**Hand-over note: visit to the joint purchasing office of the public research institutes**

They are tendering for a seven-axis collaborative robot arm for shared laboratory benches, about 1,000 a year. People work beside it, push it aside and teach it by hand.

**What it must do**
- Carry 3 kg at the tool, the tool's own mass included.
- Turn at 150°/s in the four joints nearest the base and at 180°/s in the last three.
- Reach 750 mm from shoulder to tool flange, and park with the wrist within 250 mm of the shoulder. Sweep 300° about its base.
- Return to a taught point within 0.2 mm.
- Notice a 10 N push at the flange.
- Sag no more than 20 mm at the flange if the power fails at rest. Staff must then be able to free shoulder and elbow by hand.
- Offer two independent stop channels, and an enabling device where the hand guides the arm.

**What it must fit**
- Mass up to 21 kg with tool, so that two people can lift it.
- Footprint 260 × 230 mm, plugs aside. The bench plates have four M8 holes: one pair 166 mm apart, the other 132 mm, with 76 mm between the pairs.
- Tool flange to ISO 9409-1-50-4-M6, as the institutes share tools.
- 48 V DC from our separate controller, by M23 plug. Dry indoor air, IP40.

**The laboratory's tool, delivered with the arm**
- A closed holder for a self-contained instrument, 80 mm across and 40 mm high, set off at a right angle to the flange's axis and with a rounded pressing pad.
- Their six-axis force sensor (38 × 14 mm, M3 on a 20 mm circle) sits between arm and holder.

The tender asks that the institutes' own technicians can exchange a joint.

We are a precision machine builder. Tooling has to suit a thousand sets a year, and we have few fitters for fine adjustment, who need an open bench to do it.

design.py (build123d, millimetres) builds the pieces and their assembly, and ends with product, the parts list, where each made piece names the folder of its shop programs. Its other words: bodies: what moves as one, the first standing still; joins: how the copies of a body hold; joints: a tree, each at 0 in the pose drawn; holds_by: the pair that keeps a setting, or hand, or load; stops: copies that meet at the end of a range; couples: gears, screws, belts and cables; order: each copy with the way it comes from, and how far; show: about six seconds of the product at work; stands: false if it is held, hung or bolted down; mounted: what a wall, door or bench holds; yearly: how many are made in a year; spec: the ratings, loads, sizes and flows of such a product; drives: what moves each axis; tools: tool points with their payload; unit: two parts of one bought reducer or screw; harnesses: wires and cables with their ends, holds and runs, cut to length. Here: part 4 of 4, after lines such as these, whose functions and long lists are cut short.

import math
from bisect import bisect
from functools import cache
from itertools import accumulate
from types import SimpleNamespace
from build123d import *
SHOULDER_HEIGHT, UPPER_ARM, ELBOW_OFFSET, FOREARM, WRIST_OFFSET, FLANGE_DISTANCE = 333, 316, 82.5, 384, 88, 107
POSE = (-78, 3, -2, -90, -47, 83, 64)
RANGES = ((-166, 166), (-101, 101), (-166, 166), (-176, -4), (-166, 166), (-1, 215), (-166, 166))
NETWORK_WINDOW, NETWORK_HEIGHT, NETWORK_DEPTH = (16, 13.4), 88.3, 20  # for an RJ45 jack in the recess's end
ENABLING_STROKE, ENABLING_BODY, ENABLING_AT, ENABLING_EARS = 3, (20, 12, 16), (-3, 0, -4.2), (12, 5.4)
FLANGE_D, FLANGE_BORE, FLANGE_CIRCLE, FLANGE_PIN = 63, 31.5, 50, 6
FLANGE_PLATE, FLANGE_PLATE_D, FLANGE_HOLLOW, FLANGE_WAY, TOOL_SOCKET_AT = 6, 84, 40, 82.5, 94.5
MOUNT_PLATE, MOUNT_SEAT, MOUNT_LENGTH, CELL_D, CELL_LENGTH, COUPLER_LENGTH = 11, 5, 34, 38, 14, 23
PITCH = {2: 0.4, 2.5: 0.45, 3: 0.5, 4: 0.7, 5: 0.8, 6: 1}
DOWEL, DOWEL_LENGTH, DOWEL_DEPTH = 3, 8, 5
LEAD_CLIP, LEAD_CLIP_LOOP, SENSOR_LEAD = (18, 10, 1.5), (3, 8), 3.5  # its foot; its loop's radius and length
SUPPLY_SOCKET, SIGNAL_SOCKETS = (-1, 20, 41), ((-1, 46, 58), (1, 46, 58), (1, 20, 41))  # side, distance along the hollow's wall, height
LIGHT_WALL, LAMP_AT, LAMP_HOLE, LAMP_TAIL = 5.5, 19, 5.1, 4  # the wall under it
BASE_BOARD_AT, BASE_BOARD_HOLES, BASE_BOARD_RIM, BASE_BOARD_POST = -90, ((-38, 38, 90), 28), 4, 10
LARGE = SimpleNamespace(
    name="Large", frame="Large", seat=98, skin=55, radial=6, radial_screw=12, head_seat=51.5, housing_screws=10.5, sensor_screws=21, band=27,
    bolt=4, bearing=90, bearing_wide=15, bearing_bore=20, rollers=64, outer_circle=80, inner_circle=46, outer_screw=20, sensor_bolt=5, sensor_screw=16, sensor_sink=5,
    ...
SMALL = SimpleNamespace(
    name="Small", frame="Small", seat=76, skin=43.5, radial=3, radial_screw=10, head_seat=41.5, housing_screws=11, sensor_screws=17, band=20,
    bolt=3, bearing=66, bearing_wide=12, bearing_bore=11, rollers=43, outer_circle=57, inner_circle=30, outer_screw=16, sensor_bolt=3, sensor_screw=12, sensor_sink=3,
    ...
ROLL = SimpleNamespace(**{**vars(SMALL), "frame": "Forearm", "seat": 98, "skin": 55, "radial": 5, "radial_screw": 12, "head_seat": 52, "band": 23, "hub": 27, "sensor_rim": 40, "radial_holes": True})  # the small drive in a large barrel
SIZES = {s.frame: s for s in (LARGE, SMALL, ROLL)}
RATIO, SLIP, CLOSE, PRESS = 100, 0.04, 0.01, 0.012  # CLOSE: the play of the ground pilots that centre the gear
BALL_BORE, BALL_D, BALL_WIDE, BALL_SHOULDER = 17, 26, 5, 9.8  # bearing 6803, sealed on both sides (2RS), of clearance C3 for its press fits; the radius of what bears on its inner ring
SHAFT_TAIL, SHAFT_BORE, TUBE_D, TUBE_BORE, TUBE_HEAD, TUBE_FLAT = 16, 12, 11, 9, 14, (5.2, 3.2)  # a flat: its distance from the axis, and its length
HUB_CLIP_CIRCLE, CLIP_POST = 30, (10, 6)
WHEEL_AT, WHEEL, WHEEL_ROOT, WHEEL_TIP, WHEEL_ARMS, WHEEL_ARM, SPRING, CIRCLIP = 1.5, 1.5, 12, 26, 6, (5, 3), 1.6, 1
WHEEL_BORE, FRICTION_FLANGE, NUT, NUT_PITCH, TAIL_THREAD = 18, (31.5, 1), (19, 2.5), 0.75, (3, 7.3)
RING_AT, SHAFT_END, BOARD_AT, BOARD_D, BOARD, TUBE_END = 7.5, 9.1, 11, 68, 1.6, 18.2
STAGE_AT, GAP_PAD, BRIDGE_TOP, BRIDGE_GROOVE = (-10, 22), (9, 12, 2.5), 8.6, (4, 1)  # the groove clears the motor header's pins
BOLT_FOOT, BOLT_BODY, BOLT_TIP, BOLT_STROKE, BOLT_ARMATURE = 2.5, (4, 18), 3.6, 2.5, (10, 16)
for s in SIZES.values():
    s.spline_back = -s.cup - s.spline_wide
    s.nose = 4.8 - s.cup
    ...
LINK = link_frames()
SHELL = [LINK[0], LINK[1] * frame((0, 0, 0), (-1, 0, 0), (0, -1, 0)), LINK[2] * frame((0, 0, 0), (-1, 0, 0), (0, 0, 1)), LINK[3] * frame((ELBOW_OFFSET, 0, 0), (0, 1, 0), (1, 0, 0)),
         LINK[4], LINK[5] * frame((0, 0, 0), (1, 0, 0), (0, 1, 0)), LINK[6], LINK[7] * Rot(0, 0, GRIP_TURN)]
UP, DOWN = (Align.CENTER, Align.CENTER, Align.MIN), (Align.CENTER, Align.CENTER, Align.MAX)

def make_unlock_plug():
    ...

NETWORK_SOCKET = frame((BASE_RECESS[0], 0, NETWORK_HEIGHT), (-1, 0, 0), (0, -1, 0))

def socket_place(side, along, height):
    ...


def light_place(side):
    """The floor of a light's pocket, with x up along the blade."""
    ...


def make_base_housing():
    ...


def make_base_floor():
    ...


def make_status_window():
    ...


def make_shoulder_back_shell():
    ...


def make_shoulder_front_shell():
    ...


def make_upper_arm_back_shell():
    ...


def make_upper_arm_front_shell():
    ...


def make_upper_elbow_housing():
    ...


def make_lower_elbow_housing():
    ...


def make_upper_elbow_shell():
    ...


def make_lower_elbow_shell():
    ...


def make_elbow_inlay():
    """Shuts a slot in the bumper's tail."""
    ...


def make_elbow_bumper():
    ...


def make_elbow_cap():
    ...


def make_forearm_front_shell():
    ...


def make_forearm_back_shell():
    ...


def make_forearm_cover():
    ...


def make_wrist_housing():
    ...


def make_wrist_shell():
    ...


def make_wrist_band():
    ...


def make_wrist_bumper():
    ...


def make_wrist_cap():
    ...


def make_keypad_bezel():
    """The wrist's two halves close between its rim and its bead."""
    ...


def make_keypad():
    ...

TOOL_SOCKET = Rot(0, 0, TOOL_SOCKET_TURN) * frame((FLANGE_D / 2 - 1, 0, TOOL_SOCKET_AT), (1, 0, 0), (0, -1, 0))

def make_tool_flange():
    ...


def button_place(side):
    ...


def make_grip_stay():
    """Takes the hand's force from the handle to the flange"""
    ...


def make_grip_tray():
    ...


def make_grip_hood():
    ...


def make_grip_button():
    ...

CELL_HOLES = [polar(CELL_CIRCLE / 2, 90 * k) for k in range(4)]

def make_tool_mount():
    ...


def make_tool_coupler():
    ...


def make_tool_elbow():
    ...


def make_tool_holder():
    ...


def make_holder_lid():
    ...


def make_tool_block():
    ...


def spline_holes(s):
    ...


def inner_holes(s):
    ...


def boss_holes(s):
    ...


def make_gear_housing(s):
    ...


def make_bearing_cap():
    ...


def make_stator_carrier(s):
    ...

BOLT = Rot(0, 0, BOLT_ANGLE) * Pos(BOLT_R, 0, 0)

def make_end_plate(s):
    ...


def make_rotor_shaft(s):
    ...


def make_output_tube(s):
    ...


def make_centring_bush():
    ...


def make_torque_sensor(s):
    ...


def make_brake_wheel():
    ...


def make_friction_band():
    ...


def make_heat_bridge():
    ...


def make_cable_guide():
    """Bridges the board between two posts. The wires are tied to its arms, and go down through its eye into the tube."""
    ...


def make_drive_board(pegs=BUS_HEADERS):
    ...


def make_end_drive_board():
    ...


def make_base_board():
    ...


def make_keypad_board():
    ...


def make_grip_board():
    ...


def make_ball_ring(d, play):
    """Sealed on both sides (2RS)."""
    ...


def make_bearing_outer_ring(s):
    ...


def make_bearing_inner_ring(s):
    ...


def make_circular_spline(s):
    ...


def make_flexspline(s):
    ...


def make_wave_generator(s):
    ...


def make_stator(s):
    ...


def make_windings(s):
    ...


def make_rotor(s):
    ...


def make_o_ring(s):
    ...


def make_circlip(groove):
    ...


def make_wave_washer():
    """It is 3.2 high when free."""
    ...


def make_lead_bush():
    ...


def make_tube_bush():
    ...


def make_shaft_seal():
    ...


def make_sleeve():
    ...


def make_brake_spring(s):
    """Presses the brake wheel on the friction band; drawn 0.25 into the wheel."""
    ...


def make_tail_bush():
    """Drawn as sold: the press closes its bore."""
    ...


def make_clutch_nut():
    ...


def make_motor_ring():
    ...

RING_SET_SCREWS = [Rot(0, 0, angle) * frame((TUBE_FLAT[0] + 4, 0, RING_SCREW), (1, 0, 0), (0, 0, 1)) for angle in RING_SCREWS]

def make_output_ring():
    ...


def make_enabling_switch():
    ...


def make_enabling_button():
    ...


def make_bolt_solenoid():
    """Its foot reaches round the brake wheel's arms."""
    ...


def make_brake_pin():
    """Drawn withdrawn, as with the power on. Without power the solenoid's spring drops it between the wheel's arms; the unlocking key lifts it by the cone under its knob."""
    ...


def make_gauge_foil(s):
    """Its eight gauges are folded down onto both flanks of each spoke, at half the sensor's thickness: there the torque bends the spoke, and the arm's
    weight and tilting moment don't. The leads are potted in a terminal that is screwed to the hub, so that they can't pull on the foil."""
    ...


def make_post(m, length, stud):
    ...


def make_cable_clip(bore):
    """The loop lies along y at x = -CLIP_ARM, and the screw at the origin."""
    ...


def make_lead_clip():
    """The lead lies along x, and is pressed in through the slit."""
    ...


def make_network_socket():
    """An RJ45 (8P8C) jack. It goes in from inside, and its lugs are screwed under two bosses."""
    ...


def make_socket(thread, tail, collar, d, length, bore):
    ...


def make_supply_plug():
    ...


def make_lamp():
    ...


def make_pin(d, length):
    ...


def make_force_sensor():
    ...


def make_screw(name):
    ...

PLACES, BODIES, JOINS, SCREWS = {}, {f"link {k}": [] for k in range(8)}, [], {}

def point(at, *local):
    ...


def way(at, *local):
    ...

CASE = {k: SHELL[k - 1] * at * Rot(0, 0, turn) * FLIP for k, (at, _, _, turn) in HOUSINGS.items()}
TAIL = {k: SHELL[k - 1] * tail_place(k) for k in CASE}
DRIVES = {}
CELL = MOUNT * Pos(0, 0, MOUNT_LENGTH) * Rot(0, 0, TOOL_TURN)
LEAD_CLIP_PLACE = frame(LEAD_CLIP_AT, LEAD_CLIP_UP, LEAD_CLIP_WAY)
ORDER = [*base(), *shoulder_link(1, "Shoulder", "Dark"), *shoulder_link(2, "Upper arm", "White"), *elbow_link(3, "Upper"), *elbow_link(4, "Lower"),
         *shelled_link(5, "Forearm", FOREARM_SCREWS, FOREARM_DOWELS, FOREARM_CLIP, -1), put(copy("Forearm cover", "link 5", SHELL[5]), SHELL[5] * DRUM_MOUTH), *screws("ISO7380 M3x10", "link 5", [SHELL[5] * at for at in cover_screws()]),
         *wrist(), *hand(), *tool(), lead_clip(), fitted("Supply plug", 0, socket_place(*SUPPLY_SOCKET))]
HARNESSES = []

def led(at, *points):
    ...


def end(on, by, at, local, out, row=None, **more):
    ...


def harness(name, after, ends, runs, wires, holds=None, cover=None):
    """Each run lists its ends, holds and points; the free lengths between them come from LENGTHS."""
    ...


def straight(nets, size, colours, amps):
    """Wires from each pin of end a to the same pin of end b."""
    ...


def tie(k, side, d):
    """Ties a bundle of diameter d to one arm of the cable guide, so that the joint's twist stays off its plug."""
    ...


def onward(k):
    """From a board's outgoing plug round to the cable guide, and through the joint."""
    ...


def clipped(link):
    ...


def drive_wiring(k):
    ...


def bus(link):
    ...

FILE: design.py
def base_wiring():
    supply, consent, stop, mode = (SHELL[0] * socket_place(*s) for s in (SUPPLY_SOCKET, *SIGNAL_SOCKETS))
    inlet = lambda y: end("Supply socket-1", "solder", supply, (0, y, -6), (0, 0, -1), (1, 0, 0), pitch=2.5)
    leads = lambda k, at: end(f"Signal socket-{k}", "lead", at, (0, 0, -6), (0, 0, -1), (1, 0, 0), pitch=1.5)
    for name, socket, ref, *wires in (
            ("Supply", inlet(0), "J1", "GND SUPPLY", "AWG16 PTFE", "black red", 10), ("Data", inlet(-5), "J2", "CANH CANL", "AWG26 PTFE", "yellow green", 0.05),
            ("Enabling", leads(1, consent), "J6", "HOLD_FEED HOLD_A HOLD_B GND", "AWG26 PTFE", "brown white blue black", 0.01),
            ("Stop", leads(2, stop), "J4", "A_FEED A_BACK B_FEED GND", "AWG26 PTFE", "brown white blue black", 0.01),
            ("Mode", leads(3, mode), "J5", "AUTO_FEED AUTO_A AUTO_B GND", "AWG26 PTFE", "brown white blue black", 0.01)):
        harness(name, socket["on"], {"a": socket, "b": {"board": "Base board-1", "ref": ref}}, [["a", "b"]], straight(*wires), cover="twisted")
    jack = end("Network socket-1", "lead", SHELL[0] * NETWORK_SOCKET, (0, 0.3 - NETWORK_WINDOW[1] / 2, 4 - NETWORK_DEPTH), (0, -1, 0), (1, 0, 0), pitch=1)
    harness("Network", "Network socket-1", {"a": jack, "b": inlet(5)}, [["a", "b"]], straight("TX_P RX_P TX_N RX_N", "AWG26 PTFE", "yellow white orange blue", 0.02), cover="twisted")
    lamps = {f"lamp {k}": end(f"Status lamp-{k}", "lead", SHELL[0] * light_place(side), (LAMP_AT, 0, -LIGHT_WALL - LAMP_TAIL), (0, 0, -1), (1, 0, 0), pitch=1.3) for k, side in ((1, -1), (2, 1))}
    harness("Lamps", "Status lamp-2", {"a": {"board": "Base board-1", "ref": "J7"}, **lamps},
            [["a", *led(SHELL[0], (-45, side * 14, 30), (-20, side * 25, 24), (20, side * 48, 32)), f"lamp {k}"] for k, side in ((1, -1), (2, 1))],
            [[net, f"a.{4 * k - 4 + pin}", f"lamp {k}.{pin}", f"AWG26 PTFE {colour}", 0.03] for k in (1, 2)
             for pin, (net, colour) in enumerate(((f"RED_{k}", "red"), ("+5V", "white"), (f"GREEN_{k}", "green"), (f"BLUE_{k}", "blue")), 1)])

def hand_wiring():
    last, at = DRIVES[7].board, SHELL[7]
    harness("Keypad", DRIVES[7].guide, {"a": {"board": last, "ref": "J4"}, "b": {"board": "Keypad board-1", "ref": "J1", "after": "@keypad"}}, [["a", "b"]],
            straight("+3V3 KEYS GND", "AWG30 PTFE", "red white black", 0.01), cover="twisted")
    # The tool socket is screwed in with its leads free; they are then plugged to the hand's harness through the flange's bore.
    outlet = (("TOOL", "AWG26 PTFE flex red", 0.5), ("TOOL_H", "AWG28 PTFE flex yellow", 0.05), ("GND", "AWG26 PTFE flex black", 0.5), ("TOOL_L", "AWG28 PTFE flex green", 0.05))
    grip = (("GRIP", "white"), ("HOLD_FEED", "brown"), ("HOLD_B", "grey"), ("HOLD_A", "violet"), ("GND", "black"))
    inline = lambda side, mate, **more: end("Tool flange-1", "PicoBlade 4", at, (0, -11, TOOL_SOCKET_AT), (side, 0, 0), (0, 1, 0), mates=mate, **more)
    harness("Hand", DRIVES[7].guide, {"a": {"board": last, "ref": "J2"}, "tool": inline(1, "Tool.b", after="Tool socket-1"), "grip": {"board": "Grip board-1", "ref": "J1", "after": "Grip board-1", "fitted_in_place": True}},
            [["a", *onward(7), "clip"], ["clip", point(at, 15, -6, 90), "tool"], ["clip", *led(at, (22, 0, FLANGE_WAY), (32, 0, FLANGE_WAY)), "grip"]],
            [*([net, f"a.{pin}", f"tool.{pin}", *wire] for pin, (net, *wire) in enumerate(outlet, 1)),
             *([net, f"a.{pin + 4}", f"grip.{pin}", f"AWG28 PTFE flex {colour}", 0.01] for pin, (net, colour) in enumerate(grip, 1))], {**tie(7, 1, 3), **clipped(7)})
    contacts = end("Enabling switch-1", "lead", at * button_place(1) * Pos(*ENABLING_AT), (0, 2, -ENABLING_BODY[2]), (0, 0, -1), (1, 0, 0), pitch=1.2)
    harness("Grip", "Grip button-1", {"a": contacts, "b": {"board": "Grip board-1", "ref": "J2"}}, [["a", "b"]], straight("HOLD_FEED HOLD_A HOLD_B GND", "AWG28 PTFE", "brown violet grey black", 0.01))
    harness("Tool", "Tool socket-1", {"a": end("Tool socket-1", "lead", at * TOOL_SOCKET, (0, 0, -7), (0, 0, -1), (1, 0, 0), pitch=1), "b": inline(-1, "Hand.tool")},
            [["a", "b"]], [[net, f"a.{pin}", f"b.{pin}", *wire] for pin, (net, *wire) in enumerate(outlet, 1)], cover="twisted")


def outside_wiring():
    away = lambda at, out=(0, 1, 0): {"by": "open", "at": at, "out": list(out)}
    harness("Controller", "Supply plug-1", {"a": end("Supply socket-1", "M23 9", SHELL[0] * socket_place(*SUPPLY_SOCKET), (0, 0, 66), (0, 0, 1), drawn="Supply plug-1"), "b": away([150, -260, 5.5])},
            [["a", [158, -130, 20], "b"]], [{"kind": "2x1.5 robot cable with three screened pairs", "d": 10, "from": "a", "to": "b", "amps": 10}])
    # The sensor's lead is clipped on top of the elbow. The spare for axes 5 to 7 lies back over the forearm's blade, and that for axes 1 to 4 in a loop on the table
    clip = SHELL[4] * LEAD_CLIP_PLACE
    harness("Force sensor", "Supply plug-1", {"a": end("Force sensor-1", "lead", SHELL[7] * CELL, (0, CELL_D / 2, CELL_LENGTH / 2), (0, 1, 0)), "b": away([-110, -235, 2], (-0.3, -1, 0.4))},
            [["a", [500, -8, 597], [445, 25, 622], [415, 100, 660], [405, 195, 680], [365, 235, 695], [320, 195, 715], [290, 120, 750], [235, 45, 782], "clip",
              [132, 10, 750], [55, 0, 694], [-5, -10, 636], [-35, -20, 580], [-52, -40, 430], [-48, -60, 330], [-30, -85, 175], [-3, -140, 105], [5, -200, 65],
              [10, -270, 55], [-35, -325, 55], [-105, -305, 35], "b"]], [{"kind": "4x0.14 robot cable", "d": SENSOR_LEAD, "from": "a", "to": "b", "amps": 0.1}],
            {"clip": {"by": "Lead clip-1", "at": point(clip, 0, 0, LEAD_CLIP[2] + LEAD_CLIP_LOOP[0]), "along": way(clip, -1, 0, 0)}})


for k in DRIVES:
    drive_wiring(k)
    bus(k - 1)
base_wiring()
hand_wiring()
outside_wiring()


def copies(piece, shape):
    return [at * shape for at in PLACES[piece]]


if __name__ == "__main__":
    assembly = Compound(children=[
        *copies("Base housing", make_base_housing()),  # Base housing
        *copies("Status lamp", make_lamp()),  # Status lamp
        *copies("Status window", make_status_window()),  # Status window
        *copies("Supply socket", make_socket(20, 6, 26, 23, 14, 19)),  # Supply socket
        *copies("Signal socket", make_socket(16, 6, 20, 18, 15, 12)),  # Signal socket
        *copies("Network socket", make_network_socket()),  # Network socket
        *copies("White unlock plug", make_unlock_plug()),  # White unlock plug
        *copies("Dark unlock plug", make_unlock_plug()),  # Dark unlock plug
        *copies("Base floor", make_base_floor()),  # Base floor
        *copies("Base board post", make_post(3, BASE_BOARD_POST, 0)),  # Base board post
        *copies("Base board", make_base_board()),  # Base board
        *copies("Large gear housing", make_gear_housing(LARGE)),  # Large gear housing
        *copies("Large stator carrier", make_stator_carrier(LARGE)),  # Large stator carrier
        *copies("Large end plate", make_end_plate(LARGE)),  # Large end plate
        *copies("Large stator", make_stator(LARGE)),  # Large stator
        *copies("Large windings", make_windings(LARGE)),  # Large windings
        *copies("Large circular spline", make_circular_spline(LARGE)),  # Large circular spline
        *copies("Large O ring", make_o_ring(LARGE)),  # Large O ring
        *copies("Large bearing outer ring", make_bearing_outer_ring(LARGE)),  # Large bearing outer ring
        *copies("Brake solenoid", make_bolt_solenoid()),  # Brake solenoid
        *copies("Brake pin", make_brake_pin()),  # Brake pin
        *copies("Drive board", make_drive_board()),  # Drive board
        *copies("End drive board", make_end_drive_board()),  # End drive board
        *copies("Cable guide", make_cable_guide()),  # Cable guide
        *copies("Shaft seal", make_shaft_seal()),  # Shaft seal
        *copies("Tail bush", make_tail_bush()),  # Tail bush
        *copies("Bearing cap", make_bearing_cap()),  # Bearing cap
        *copies("Heat bridge", make_heat_bridge()),  # Heat bridge
        *copies("Gap pad", Box(*GAP_PAD, align=UP)),  # Gap pad
        *copies("Tube bush", make_tube_bush()),  # Tube bush
        *copies("Centring bush", make_centring_bush()),  # Centring bush
        *copies("Large rotor shaft", make_rotor_shaft(LARGE)),  # Large rotor shaft
        *copies("Large rotor", make_rotor(LARGE)),  # Large rotor
        *copies("Large wave generator", make_wave_generator(LARGE)),  # Large wave generator
        *copies("Circlip 16", make_circlip(15.2)),  # Circlip 16
        *copies("Friction band", make_friction_band()),  # Friction band
        *copies("Brake wheel", make_brake_wheel()),  # Brake wheel
        *copies("Wave washer", make_wave_washer()),  # Wave washer
        *copies("Lead bush", make_lead_bush()),  # Lead bush
        *copies("Large brake spring", make_brake_spring(LARGE)),  # Large brake spring
        *copies("Clutch nut", make_clutch_nut()),  # Clutch nut
        *copies("Motor encoder ring", make_motor_ring()),  # Motor encoder ring
        *copies("Large bearing inner ring", make_bearing_inner_ring(LARGE)),  # Large bearing inner ring
        *copies("Large flexspline", make_flexspline(LARGE)),  # Large flexspline
        *copies("Large torque sensor", make_torque_sensor(LARGE)),  # Large torque sensor
        *copies("Large gauge foil", make_gauge_foil(LARGE)),  # Large gauge foil
        *copies("Large output tube", make_output_tube(LARGE)),  # Large output tube
        *copies("Output encoder ring", make_output_ring()),  # Output encoder ring
        *copies("Ball bearing inner ring", make_ball_ring(BALL_BORE, 0.04)),  # Ball bearing inner ring
        *copies("Ball bearing outer ring", make_ball_ring(BALL_D, 0)),  # Ball bearing outer ring
        *copies("Board post", make_post(2.5, BOARD_AT, 4)),  # Board post
        *copies("Shoulder back shell", make_shoulder_back_shell()),  # Shoulder back shell
        *copies("Cable clip", make_cable_clip(4)),  # Cable clip
        *copies("Small cable clip", make_cable_clip(2.8)),  # Small cable clip
        *copies("Clip post", make_post(3, *CLIP_POST)),  # Clip post
        *copies("Shell dowel", make_pin(DOWEL, DOWEL_LENGTH)),  # Shell dowel
        *copies("Shoulder front shell", make_shoulder_front_shell()),  # Shoulder front shell
        *copies("Upper arm back shell", make_upper_arm_back_shell()),  # Upper arm back shell
        *copies("Upper arm front shell", make_upper_arm_front_shell()),  # Upper arm front shell
        *copies("Elbow inlay", make_elbow_inlay()),  # Elbow inlay
        *copies("Upper elbow housing", make_upper_elbow_housing()),  # Upper elbow housing
        *copies("Upper elbow shell", make_upper_elbow_shell()),  # Upper elbow shell
        *copies("Elbow bumper", make_elbow_bumper()),  # Elbow bumper
        *copies("Elbow cap", make_elbow_cap()),  # Elbow cap
        *copies("Lower elbow housing", make_lower_elbow_housing()),  # Lower elbow housing
        *copies("Forearm gear housing", make_gear_housing(ROLL)),  # Forearm gear housing
        *copies("Small stator carrier", make_stator_carrier(SMALL)),  # Small stator carrier
        *copies("Small end plate", make_end_plate(SMALL)),  # Small end plate
        *copies("Small stator", make_stator(SMALL)),  # Small stator
        *copies("Small windings", make_windings(SMALL)),  # Small windings
        *copies("Small circular spline", make_circular_spline(SMALL)),  # Small circular spline
        *copies("Small O ring", make_o_ring(SMALL)),  # Small O ring
        *copies("Small bearing outer ring", make_bearing_outer_ring(SMALL)),  # Small bearing outer ring
        *copies("Small rotor shaft", make_rotor_shaft(SMALL)),  # Small rotor shaft
        *copies("Small rotor", make_rotor(SMALL)),  # Small rotor
        *copies("Small wave generator", make_wave_generator(SMALL)),  # Small wave generator
        *copies("Small brake spring", make_brake_spring(SMALL)),  # Small brake spring
        *copies("Small bearing inner ring", make_bearing_inner_ring(SMALL)),  # Small bearing inner ring
        *copies("Small flexspline", make_flexspline(SMALL)),  # Small flexspline
        *copies("Forearm torque sensor", make_torque_sensor(ROLL)),  # Forearm torque sensor
        *copies("Small output tube", make_output_tube(SMALL)),  # Small output tube
        *copies("Lower elbow shell", make_lower_elbow_shell()),  # Lower elbow shell
        *copies("Forearm back shell", make_forearm_back_shell()),  # Forearm back shell
        *copies("Small gear housing", make_gear_housing(SMALL)),  # Small gear housing
        *copies("Small torque sensor", make_torque_sensor(SMALL)),  # Small torque sensor
        *copies("Forearm gauge foil", make_gauge_foil(ROLL)),  # Forearm gauge foil
        *copies("Small gauge foil", make_gauge_foil(SMALL)),  # Small gauge foil
        *copies("Forearm front shell", make_forearm_front_shell()),  # Forearm front shell
        *copies("Forearm cover", make_forearm_cover()),  # Forearm cover
        *copies("Keypad bezel", make_keypad_bezel()),  # Keypad bezel
        *copies("Keypad", make_keypad()),  # Keypad
        *copies("Keypad board", make_keypad_board()),  # Keypad board
        *copies("Wrist band", make_wrist_band()),  # Wrist band
        *copies("Wrist housing", make_wrist_housing()),  # Wrist housing
        *copies("Wrist shell", make_wrist_shell()),  # Wrist shell
        *copies("Wrist bumper", make_wrist_bumper()),  # Wrist bumper
        *copies("Wrist cap", make_wrist_cap()),  # Wrist cap
        *copies("Grip tray", make_grip_tray()),  # Grip tray
        *copies("Grip board", make_grip_board()),  # Grip board
        *copies("Grip button", make_grip_button()),  # Grip button
        *copies("Enabling switch", make_enabling_switch()),  # Enabling switch
        *copies("Enabling button", make_enabling_button()),  # Enabling button
        *copies("Tool flange", make_tool_flange()),  # Tool flange
        *copies("Grip hood", make_grip_hood()),  # Grip hood
        *copies("Grip stay", make_grip_stay()),  # Grip stay
        *copies("Tool socket", make_socket(8, 7, 11, 10, 8, 7)),  # Tool socket
        *copies("Flange pin", make_pin(FLANGE_PIN, 12)),  # Flange pin
        *copies("Tool mount", make_tool_mount()),  # Tool mount
        *copies("Sleeve M3", make_sleeve()),  # Sleeve M3
        *copies("Force sensor", make_force_sensor()),  # Force sensor
        *copies("Tool holder", make_tool_holder()),  # Tool holder
        *copies("Tool elbow", make_tool_elbow()),  # Tool elbow
        *copies("Holder lid", make_holder_lid()),  # Holder lid
        *copies("Tool block", make_tool_block()),  # Tool block
        *copies("Tool coupler", make_tool_coupler()),  # Tool coupler
        *copies("Lead clip", make_lead_clip()),  # Lead clip
        *copies("Supply plug", make_supply_plug()),  # Supply plug
        *copies("Button screw M3x10", make_screw("ISO7380 M3x10")),  # Button screw M3x10
        *copies("Button screw M3x4", make_screw("ISO7380 M3x4")),  # Button screw M3x4
        *copies("Button screw M5x12", make_screw("ISO7380 M5x12")),  # Button screw M5x12
        *copies("Button screw M6x12", make_screw("ISO7380 M6x12")),  # Button screw M6x12
        *copies("Cap screw M2x5", make_screw("ISO4762 M2x5")),  # Cap screw M2x5
        *copies("Cap screw M2.5x10", make_screw("ISO4762 M2.5x10")),  # Cap screw M2.5x10
        *copies("Cap screw M2.5x6", make_screw("ISO4762 M2.5x6")),  # Cap screw M2.5x6
        *copies("Cap screw M3x12", make_screw("ISO4762 M3x12")),  # Cap screw M3x12
        *copies("Cap screw M3x16", make_screw("ISO4762 M3x16")),  # Cap screw M3x16
        *copies("Cap screw M3x20", make_screw("ISO4762 M3x20")),  # Cap screw M3x20
        *copies("Cap screw M3x30", make_screw("ISO4762 M3x30")),  # Cap screw M3x30
        *copies("Cap screw M3x6", make_screw("ISO4762 M3x6")),  # Cap screw M3x6
        *copies("Cap screw M3x8", make_screw("ISO4762 M3x8")),  # Cap screw M3x8
        *copies("Cap screw M4x20", make_screw("ISO4762 M4x20")),  # Cap screw M4x20
        *copies("Cap screw M5x16", make_screw("ISO4762 M5x16")),  # Cap screw M5x16
        *copies("Cap screw M6x12", make_screw("ISO4762 M6x12")),  # Cap screw M6x12
        *copies("Cap screw M6x16", make_screw("ISO4762 M6x16")),  # Cap screw M6x16
        *copies("Set screw M2x4", make_screw("ISO4026 M2x4")),  # Set screw M2x4
        *copies("Countersunk screw M3x8", make_screw("ISO10642 M3x8")),  # Countersunk screw M3x8
        *copies("Countersunk screw M4x10", make_screw("ISO10642 M4x10")),  # Countersunk screw M4x10
        *copies("Tapping screw 2.2x13", make_screw("TAPPING 2.2x13")),  # Tapping screw 2.2x13
        *copies("Tapping screw 2.2x16", make_screw("TAPPING 2.2x16")),  # Tapping screw 2.2x16
        *copies("Tapping screw 2.2x6.5", make_screw("TAPPING 2.2x6.5")),  # Tapping screw 2.2x6.5
        *copies("Tapping screw 2.2x9.5", make_screw("TAPPING 2.2x9.5")),  # Tapping screw 2.2x9.5
        *copies("Tapping screw 2.9x19", make_screw("TAPPING 2.9x19")),  # Tapping screw 2.9x19
        *copies("Tapping screw 2.9x25", make_screw("TAPPING 2.9x25")),  # Tapping screw 2.9x25
        *copies("Tapping screw 2.9x9.5", make_screw("TAPPING 2.9x9.5")),  # Tapping screw 2.9x9.5
    ])


def thread(d, start, end, male=False, pitch=None):
    return {"male": male, "d": d, "pitch": pitch or PITCH[d], "from": list(start), "to": list(end)}


def made(names, material, finish):
    return {name: {"folder": name.lower().replace(" ", "_"), "material": material, "finish": finish} for name in names}


def bought(name, material, finish, grams, **more):
    return {"bought": name, "material": material, "finish": finish, "grams": grams, **more}


def drive_units(s, gear, motor, grams):
    bearing = f"sealed crossed roller output bearing {s.bearing_bore} x {s.bearing} x {s.bearing_wide}, bolted"
    tapped = {"bearing inner ring": [thread(m, (x, y, s.bearing_wide), (x, y, 0)) for places, m in ((inner_holes(s), s.sensor_bolt), (boss_holes(s), s.boss_bolt)) for x, y in places],
              "circular spline": [thread(s.bolt, (x, y, -s.cup), (x, y, s.spline_back)) for x, y in spline_holes(s)]}
    units = {"circular spline": (gear, "cast iron", "grey steel"), "flexspline": (gear, "alloy steel", "bright steel"), "wave generator": (gear, "bearing steel", "bright steel"),
             "stator": (motor, "laminated silicon steel", "steel"), "windings": (motor, "copper, potted", "copper"), "rotor": (motor, "steel ring with neodymium magnets", "nickel"),
             "bearing outer ring": (bearing, "bearing steel", "ground steel"), "bearing inner ring": (bearing, "bearing steel", "ground steel"),
             "O ring": (f"NBR O-ring {s.spline - 2 * s.cord:g} x {s.cord}", "rubber NBR", "black rubber")}
    return {f"{s.name} {part}": bought(*unit, mass, **({"threads": tapped[part]} if part in tapped else {})) for (part, unit), mass in zip(units.items(), grams)}


WHITE, DARK = "#ecece6", "#38383a"
BALL_BEARING = "deep groove ball bearing 6803-2RS C3, 17 x 26 x 5"
SOLENOID = "spring-set brake pin solenoid 48 V 1.5 W, stroke 2.5"
ENABLING = "three-position enabling switch IEC 60947-5-8, two contacts, stroke 3, spring return, with leads"
PIECES = {
    **made(["Base housing", "Shoulder back shell", "Shoulder front shell", "Upper arm back shell", "Upper arm front shell", "Upper elbow housing", "Upper elbow shell", "Lower elbow housing",
            "Lower elbow shell", "Forearm back shell", "Forearm front shell", "Wrist housing", "Wrist shell"], "aluminium A356", f"{WHITE} paint"),
    **made([f"{size} gear housing" for size in SIZES] + [f"{size} {part}" for size in ("Large", "Small") for part in ("stator carrier", "end plate")] + ["Wrist band", "Tool flange"], "aluminium 6061-T6", "aluminium"),
    **made([f"{size} torque sensor" for size in SIZES] + ["Large rotor shaft", "Small rotor shaft", "Centring bush"], "aluminium 7075-T6", "aluminium"),
    **made(["Large output tube", "Small output tube", "Grip stay", "Bearing cap"], "stainless steel 304", "stainless steel"), **made(["Brake wheel"], "spring steel", "blackened steel"),
    **made(["Base floor"], "aluminium 5052-H32", "aluminium"), **made(["Heat bridge"], "aluminium 6063-T6", "aluminium"), **made(["Friction band"], "phosphor bronze", "bronze"),
    **made(["Elbow bumper", "Forearm cover", "Wrist bumper", "Grip button", "Keypad bezel"], "PC-ABS", f"{DARK} plastic"),
    **made(["Elbow cap", "Elbow inlay", "Wrist cap", "Grip tray", "Grip hood", "Cable guide"], "PC-ABS", f"{WHITE} plastic"),
    **made(["Status window"], "PC", "#8fd4ff plastic"), **made(["Keypad"], "silicone", "light grey plastic"),
    **{f"{name} unlock plug": {"folder": "unlock_plug", "material": "silicone", "finish": f"{colour} plastic"} for name, colour in (("White", WHITE), ("Dark", DARK))},
    **made(["Drive board", "End drive board", "Base board", "Keypad board", "Grip board"], "FR4", "green"),
    **made(["Tool mount"], "aluminium 6061-T6", "#141416 paint"), **made(["Tool coupler", "Holder lid"], "acetal (POM)", "#141416 plastic"), **made(["Tool holder"], "ABS", "#141416 plastic"),
    **made(["Tool elbow"], "PA12", "#eadfbe plastic"), **made(["Tool block"], "PA12", "#c4c6b2 plastic"),
    **drive_units(LARGE, "strain wave reducer, cup component set 25 with hollow plug, 100 to 1, 67 N m", "frameless torque motor 70 x 18, bore 40, 48 V, 1.25 N m", (210, 84, 126, 161, 110, 112, 310, 320, 0.6)),
    **drive_units(SMALL, "strain wave reducer, cup component set 14 with hollow plug, 100 to 1, 7.8 N m", "frameless torque motor 50 x 8, bore 26, 48 V, 0.25 N m", (45, 18, 27, 40, 43, 32, 160, 125, 0.2)),
    "Ball bearing inner ring": bought(BALL_BEARING, "bearing steel 100Cr6", "steel", 3), "Ball bearing outer ring": bought(BALL_BEARING, "bearing steel 100Cr6", "steel", 5),
    "Circlip 16": bought("external circlip DIN 471 16 x 1", "spring steel", "blackened steel", 0.7, flexible=True),
    "Clutch nut": bought("thin hexagon nut M16 x 0.75, 19 across flats, 2.5 thick", "stainless steel", "stainless steel", 2.2, threads=[thread(SHAFT_TAIL, (0, 0, 0), (0, 0, NUT[1]), pitch=NUT_PITCH)]),
    "Gap pad": bought("soft self-adhesive thermal gap pad 9 x 12 x 2.5, 6 W/mK", "silicone", "light grey plastic", 0.8),
    "Enabling switch": bought(ENABLING, "PBT", "black plastic", 7), "Enabling button": bought(ENABLING, "PBT", f"{DARK} plastic", 1.5),
    "Large brake spring": bought("disc spring DIN 2093 C 31.5 x 16.3 x 0.8, 380 N as fitted", "spring steel", "blackened steel", 3.6, flexible=True),
    "Small brake spring": bought("wave washer 31.5 x 16.3 x 0.5, 60 N as fitted", "spring steel", "blackened steel", 2.2, flexible=True),
    "Wave washer": bought("wave spring washer for bearing 6000, 25.6 x 21.4 x 0.3, 40 N", "spring steel", "blackened steel", 0.37, flexible=True),
    "Lead bush": bought("nylon spacer sleeve M5 x 12, as a grommet", "PA6", "white plastic", 0.15),
    "Tube bush": bought("nylon flanged bush 8 x 9 x 3, as a grommet", "PA6", "white plastic", 0.1),
    "Shaft seal": bought("rotary shaft lip seal 11 x 14 x 2.5", "rubber NBR", "black rubber", 0.3),
    "Tail bush": bought("dry-running polymer plain bearing 11 x 13 x 3, bore E10 after pressing into H7", "acetal (POM)", "#e0d070 plastic", 0.2),
    "Shell dowel": {"bought": f"ISO2338 {DOWEL}x{DOWEL_LENGTH}"},
    "Lead clip": bought("self-adhesive cable clip 18 x 10 for 3.5 cable", "PA6", f"{WHITE} plastic", 0.5),
    "Sleeve M3": bought("knurled compression limiter M3 x 7", "brass", "brass", 0.4),
    "Brake solenoid": bought(SOLENOID, "zinc steel, copper wire", "zinc steel", 9), "Brake pin": bought(SOLENOID, "hardened steel", "steel", 2),
    "Motor encoder ring": bought("axial two-track nonius encoder disc 30, 32 and 31 pole pairs of 1.28 mm poles, on a lipped hub with bore 15", "steel with bonded ferrite", "black", 6.5),
    "Output encoder ring": bought("axial two-track nonius encoder disc 30, 32 and 31 pole pairs of 1.28 mm poles, on a lipped hub with bore 11", "steel with bonded ferrite", "black", 10,
                                  threads=[thread(2, point(at, 0, 0, 0.3), point(at, 0, 0, -3.7)) for at in RING_SET_SCREWS]),
    **{f"{name} gauge foil": bought(f"strain gauge full bridge of eight grids on polyimide foil, {s.hub + s.sensor_rim} across, with terminal, twisted leads in a PTFE sleeve, and plug", "polyimide", "#c07a28 plastic", 0.4) for name, s in SIZES.items()},
    "Board post": bought("hexagon standoff M2.5 x 11, stud 4", "brass", "nickel", 1.5, threads=[thread(2.5, (0, 0, 0), (0, 0, -4), True), thread(2.5, (0, 0, BOARD_AT), (0, 0, BOARD_AT - 8))]),
    "Clip post": bought("hexagon standoff M3 x 10, stud 6", "brass", "nickel", 1.7, threads=[thread(3, (0, 0, 0), (0, 0, -CLIP_POST[1]), True), thread(3, (0, 0, CLIP_POST[0]), (0, 0, CLIP_POST[0] - 8))]),
    "Base board post": bought("hexagon standoff M3 x 10", "brass", "nickel", 1.3, threads=[thread(3, (0, 0, BASE_BOARD_POST), (0, 0, 0))]),
    "Cable clip": bought("nylon P-clip 4", "PA6", "white plastic", 0.3), "Small cable clip": bought("nylon P-clip 2.8", "PA6", "white plastic", 0.3),
    "Supply socket": bought("M23 panel socket, 9 poles, 20 A", "brass", "nickel", 40, threads=[thread(20, (0, 0, 0), (0, 0, -6), True, 1.5), thread(23, (0, 0, 14), (0, 0, 2.5), True, 1)]),
    "Supply plug": bought("M23 cable plug, 9 poles, 20 A", "brass", "nickel", 95, threads=[thread(23, (0, 0, 2.5), (0, 0, 14.5), False, 1)]),
    "Signal socket": bought("M12 panel socket, 4 poles, M16 thread, with potted leads", "brass", "nickel", 18, threads=[thread(16, (0, 0, 0), (0, 0, -6), True, 1.5)]),
    "Network socket": bought("screened RJ45 panel jack with two fixing lugs and lead", "PBT", "nickel", 6),
    "Tool socket": bought("M8 panel socket, 4 poles, with potted leads", "brass", "nickel", 5, threads=[thread(8, (0, 0, 0), (0, 0, -7), True, 1)]),
    "Status lamp": bought("RGB LED 5 mm, common anode, low dome, 20 mA, with leads", "epoxy", "#5ab4ff plastic", 0.3),
    "Flange pin": bought("parallel pin ISO 2338 6 h8 x 12", "steel", "steel", 2.7),
    "Force sensor": bought("six-axis force sensor 38 x 14 with cable", "aluminium", "#141416 paint", 50,
                           threads=[thread(3, (x, y, z), (x, y, CELL_LENGTH / 2)) for x, y in CELL_HOLES for z in (0, CELL_LENGTH)]),
    **{piece: {"bought": name, "finish": "zinc steel" if name.endswith(("2.2x16", "2.9x19", "M5x12")) else "blackened steel"} for piece, name in SCREWS.items()},
    "Button screw M6x12": {"bought": "ISO7380 M6x12 12.9", "finish": "zinc steel"},
}
AXES = ("base", "shoulder", "upper arm roll", "elbow", "forearm roll", "wrist bend", "flange roll")
product = {
    "name": "Seven-axis collaborative robot arm",
    "yearly": 1000,
    "pieces": PIECES,
    "bodies": BODIES,
    "joins": JOINS,
    "joints": [{"name": name, "type": "hinge", "on": f"link {k - 1}", "moves": f"link {k}", "at": point(CASE[k], 0, 0, DRIVES[k].size.bearing_wide / 2), "axis": way(LINK[k], 0, 0, 1),
                "range": [limit - POSE[k - 1] for limit in RANGES[k - 1]]} for k, name in enumerate(AXES, 1)]
    + [{"name": f"{name} rotor", "type": "hinge", "on": f"link {k - 1}", "moves": f"rotor {k}", "at": point(CASE[k], 0, 0, DRIVES[k].size.stack_at), "axis": way(LINK[k], 0, 0, 1)} for k, name in enumerate(AXES, 1)]
    + [{"name": f"{name} clutch", "type": "hinge", "on": f"rotor {k}", "moves": f"brake wheel {k}", "at": point(TAIL[k], 0, 0, WHEEL_AT + WHEEL / 2), "axis": way(LINK[k], 0, 0, 1),
        "holds_by": [DRIVES[k].spring, DRIVES[k].wheel]} for k, name in enumerate(AXES, 1)]
    + [{"name": f"{name} brake", "type": "slide", "on": f"link {k - 1}", "moves": f"brake pin {k}", "at": point(TAIL[k] * BOLT, 0, 0, BOLT_ARMATURE[0]), "axis": way(TAIL[k], 0, 0, -1),
        "range": [0, BOLT_STROKE], "holds_by": [DRIVES[k].solenoid, DRIVES[k].pin]} for k, name in enumerate(AXES, 1)]
    + [{"name": "enabling", "type": "slide", "on": "link 7", "moves": "enabling button", "at": point(SHELL[7] * button_place(1), 0, 0, ENABLING_AT[2] - 3), "axis": way(SHELL[7] * button_place(1), 0, 0, -1),
        "range": [0, ENABLING_STROKE], "holds_by": ["Enabling switch-1", "Enabling button-1"]}],
    "stops": [{"joint": f"{name} brake", "at": at, "between": [DRIVES[k].pin, DRIVES[k].solenoid]} for k, name in enumerate(AXES, 1) for at in (0, BOLT_STROKE)]
    + [{"joint": "enabling", "at": at, "between": ["Enabling button-1", "Enabling switch-1"]} for at in (0, ENABLING_STROKE)],
    "couples": [{"follows": f"{name} rotor", "drive": name, "ratio": -RATIO, "between": [DRIVES[k].plug, DRIVES[k].cup], "unit": True} for k, name in enumerate(AXES, 1)],
    # Large: 1.25 N m x 100 x 0.7 = 87 N m, within the gear's 108 N m average. Small: 0.25 N m x 100 x 0.7 = 17 N m; its gear bears 11 on average.
    # The peaks are the controller's limits. For stops it allows 125 and 25 N m, read by the torque sensors, under the 157 and 28 that the gears bear again and again.
    "drives": [{"joint": name, "by": [DRIVES[k].stator, DRIVES[k].rotor], "brake": True, **({"rated": 87, "peak": 87, "speed": 150} if k < 5 else {"rated": 11, "peak": 12, "speed": 180})} for k, name in enumerate(AXES, 1)],
    "tools": [{"on": "Tool flange-1", "at": point(LINK[7], 0, 0, FLANGE_DISTANCE), "payload_kg": 3}],  # at the bare flange: the tool is part of it
    "harnesses": HARNESSES,
    "order": ORDER,
    "show": [{"move": dict(zip(AXES, pose)), "seconds": 1.5} for pose in ((40, 25, -10, -25, 47, 25, -40), (40, -10, 15, 15, 20, -10, -10), (-35, 30, 20, -20, 130, 45, -110), (0,) * 7)],
    "stands": False,
    "mounted": ["Base housing-1", "Base floor-1"],
    "spec": {"grams": 18500, "volts": 48, "watts": 80, "ip": 40, "mates": [["Tool flange-1", "PCD 50"]]},  # 17.8 kg of arm, and an estimated 0.7 kg of tool and plug
}
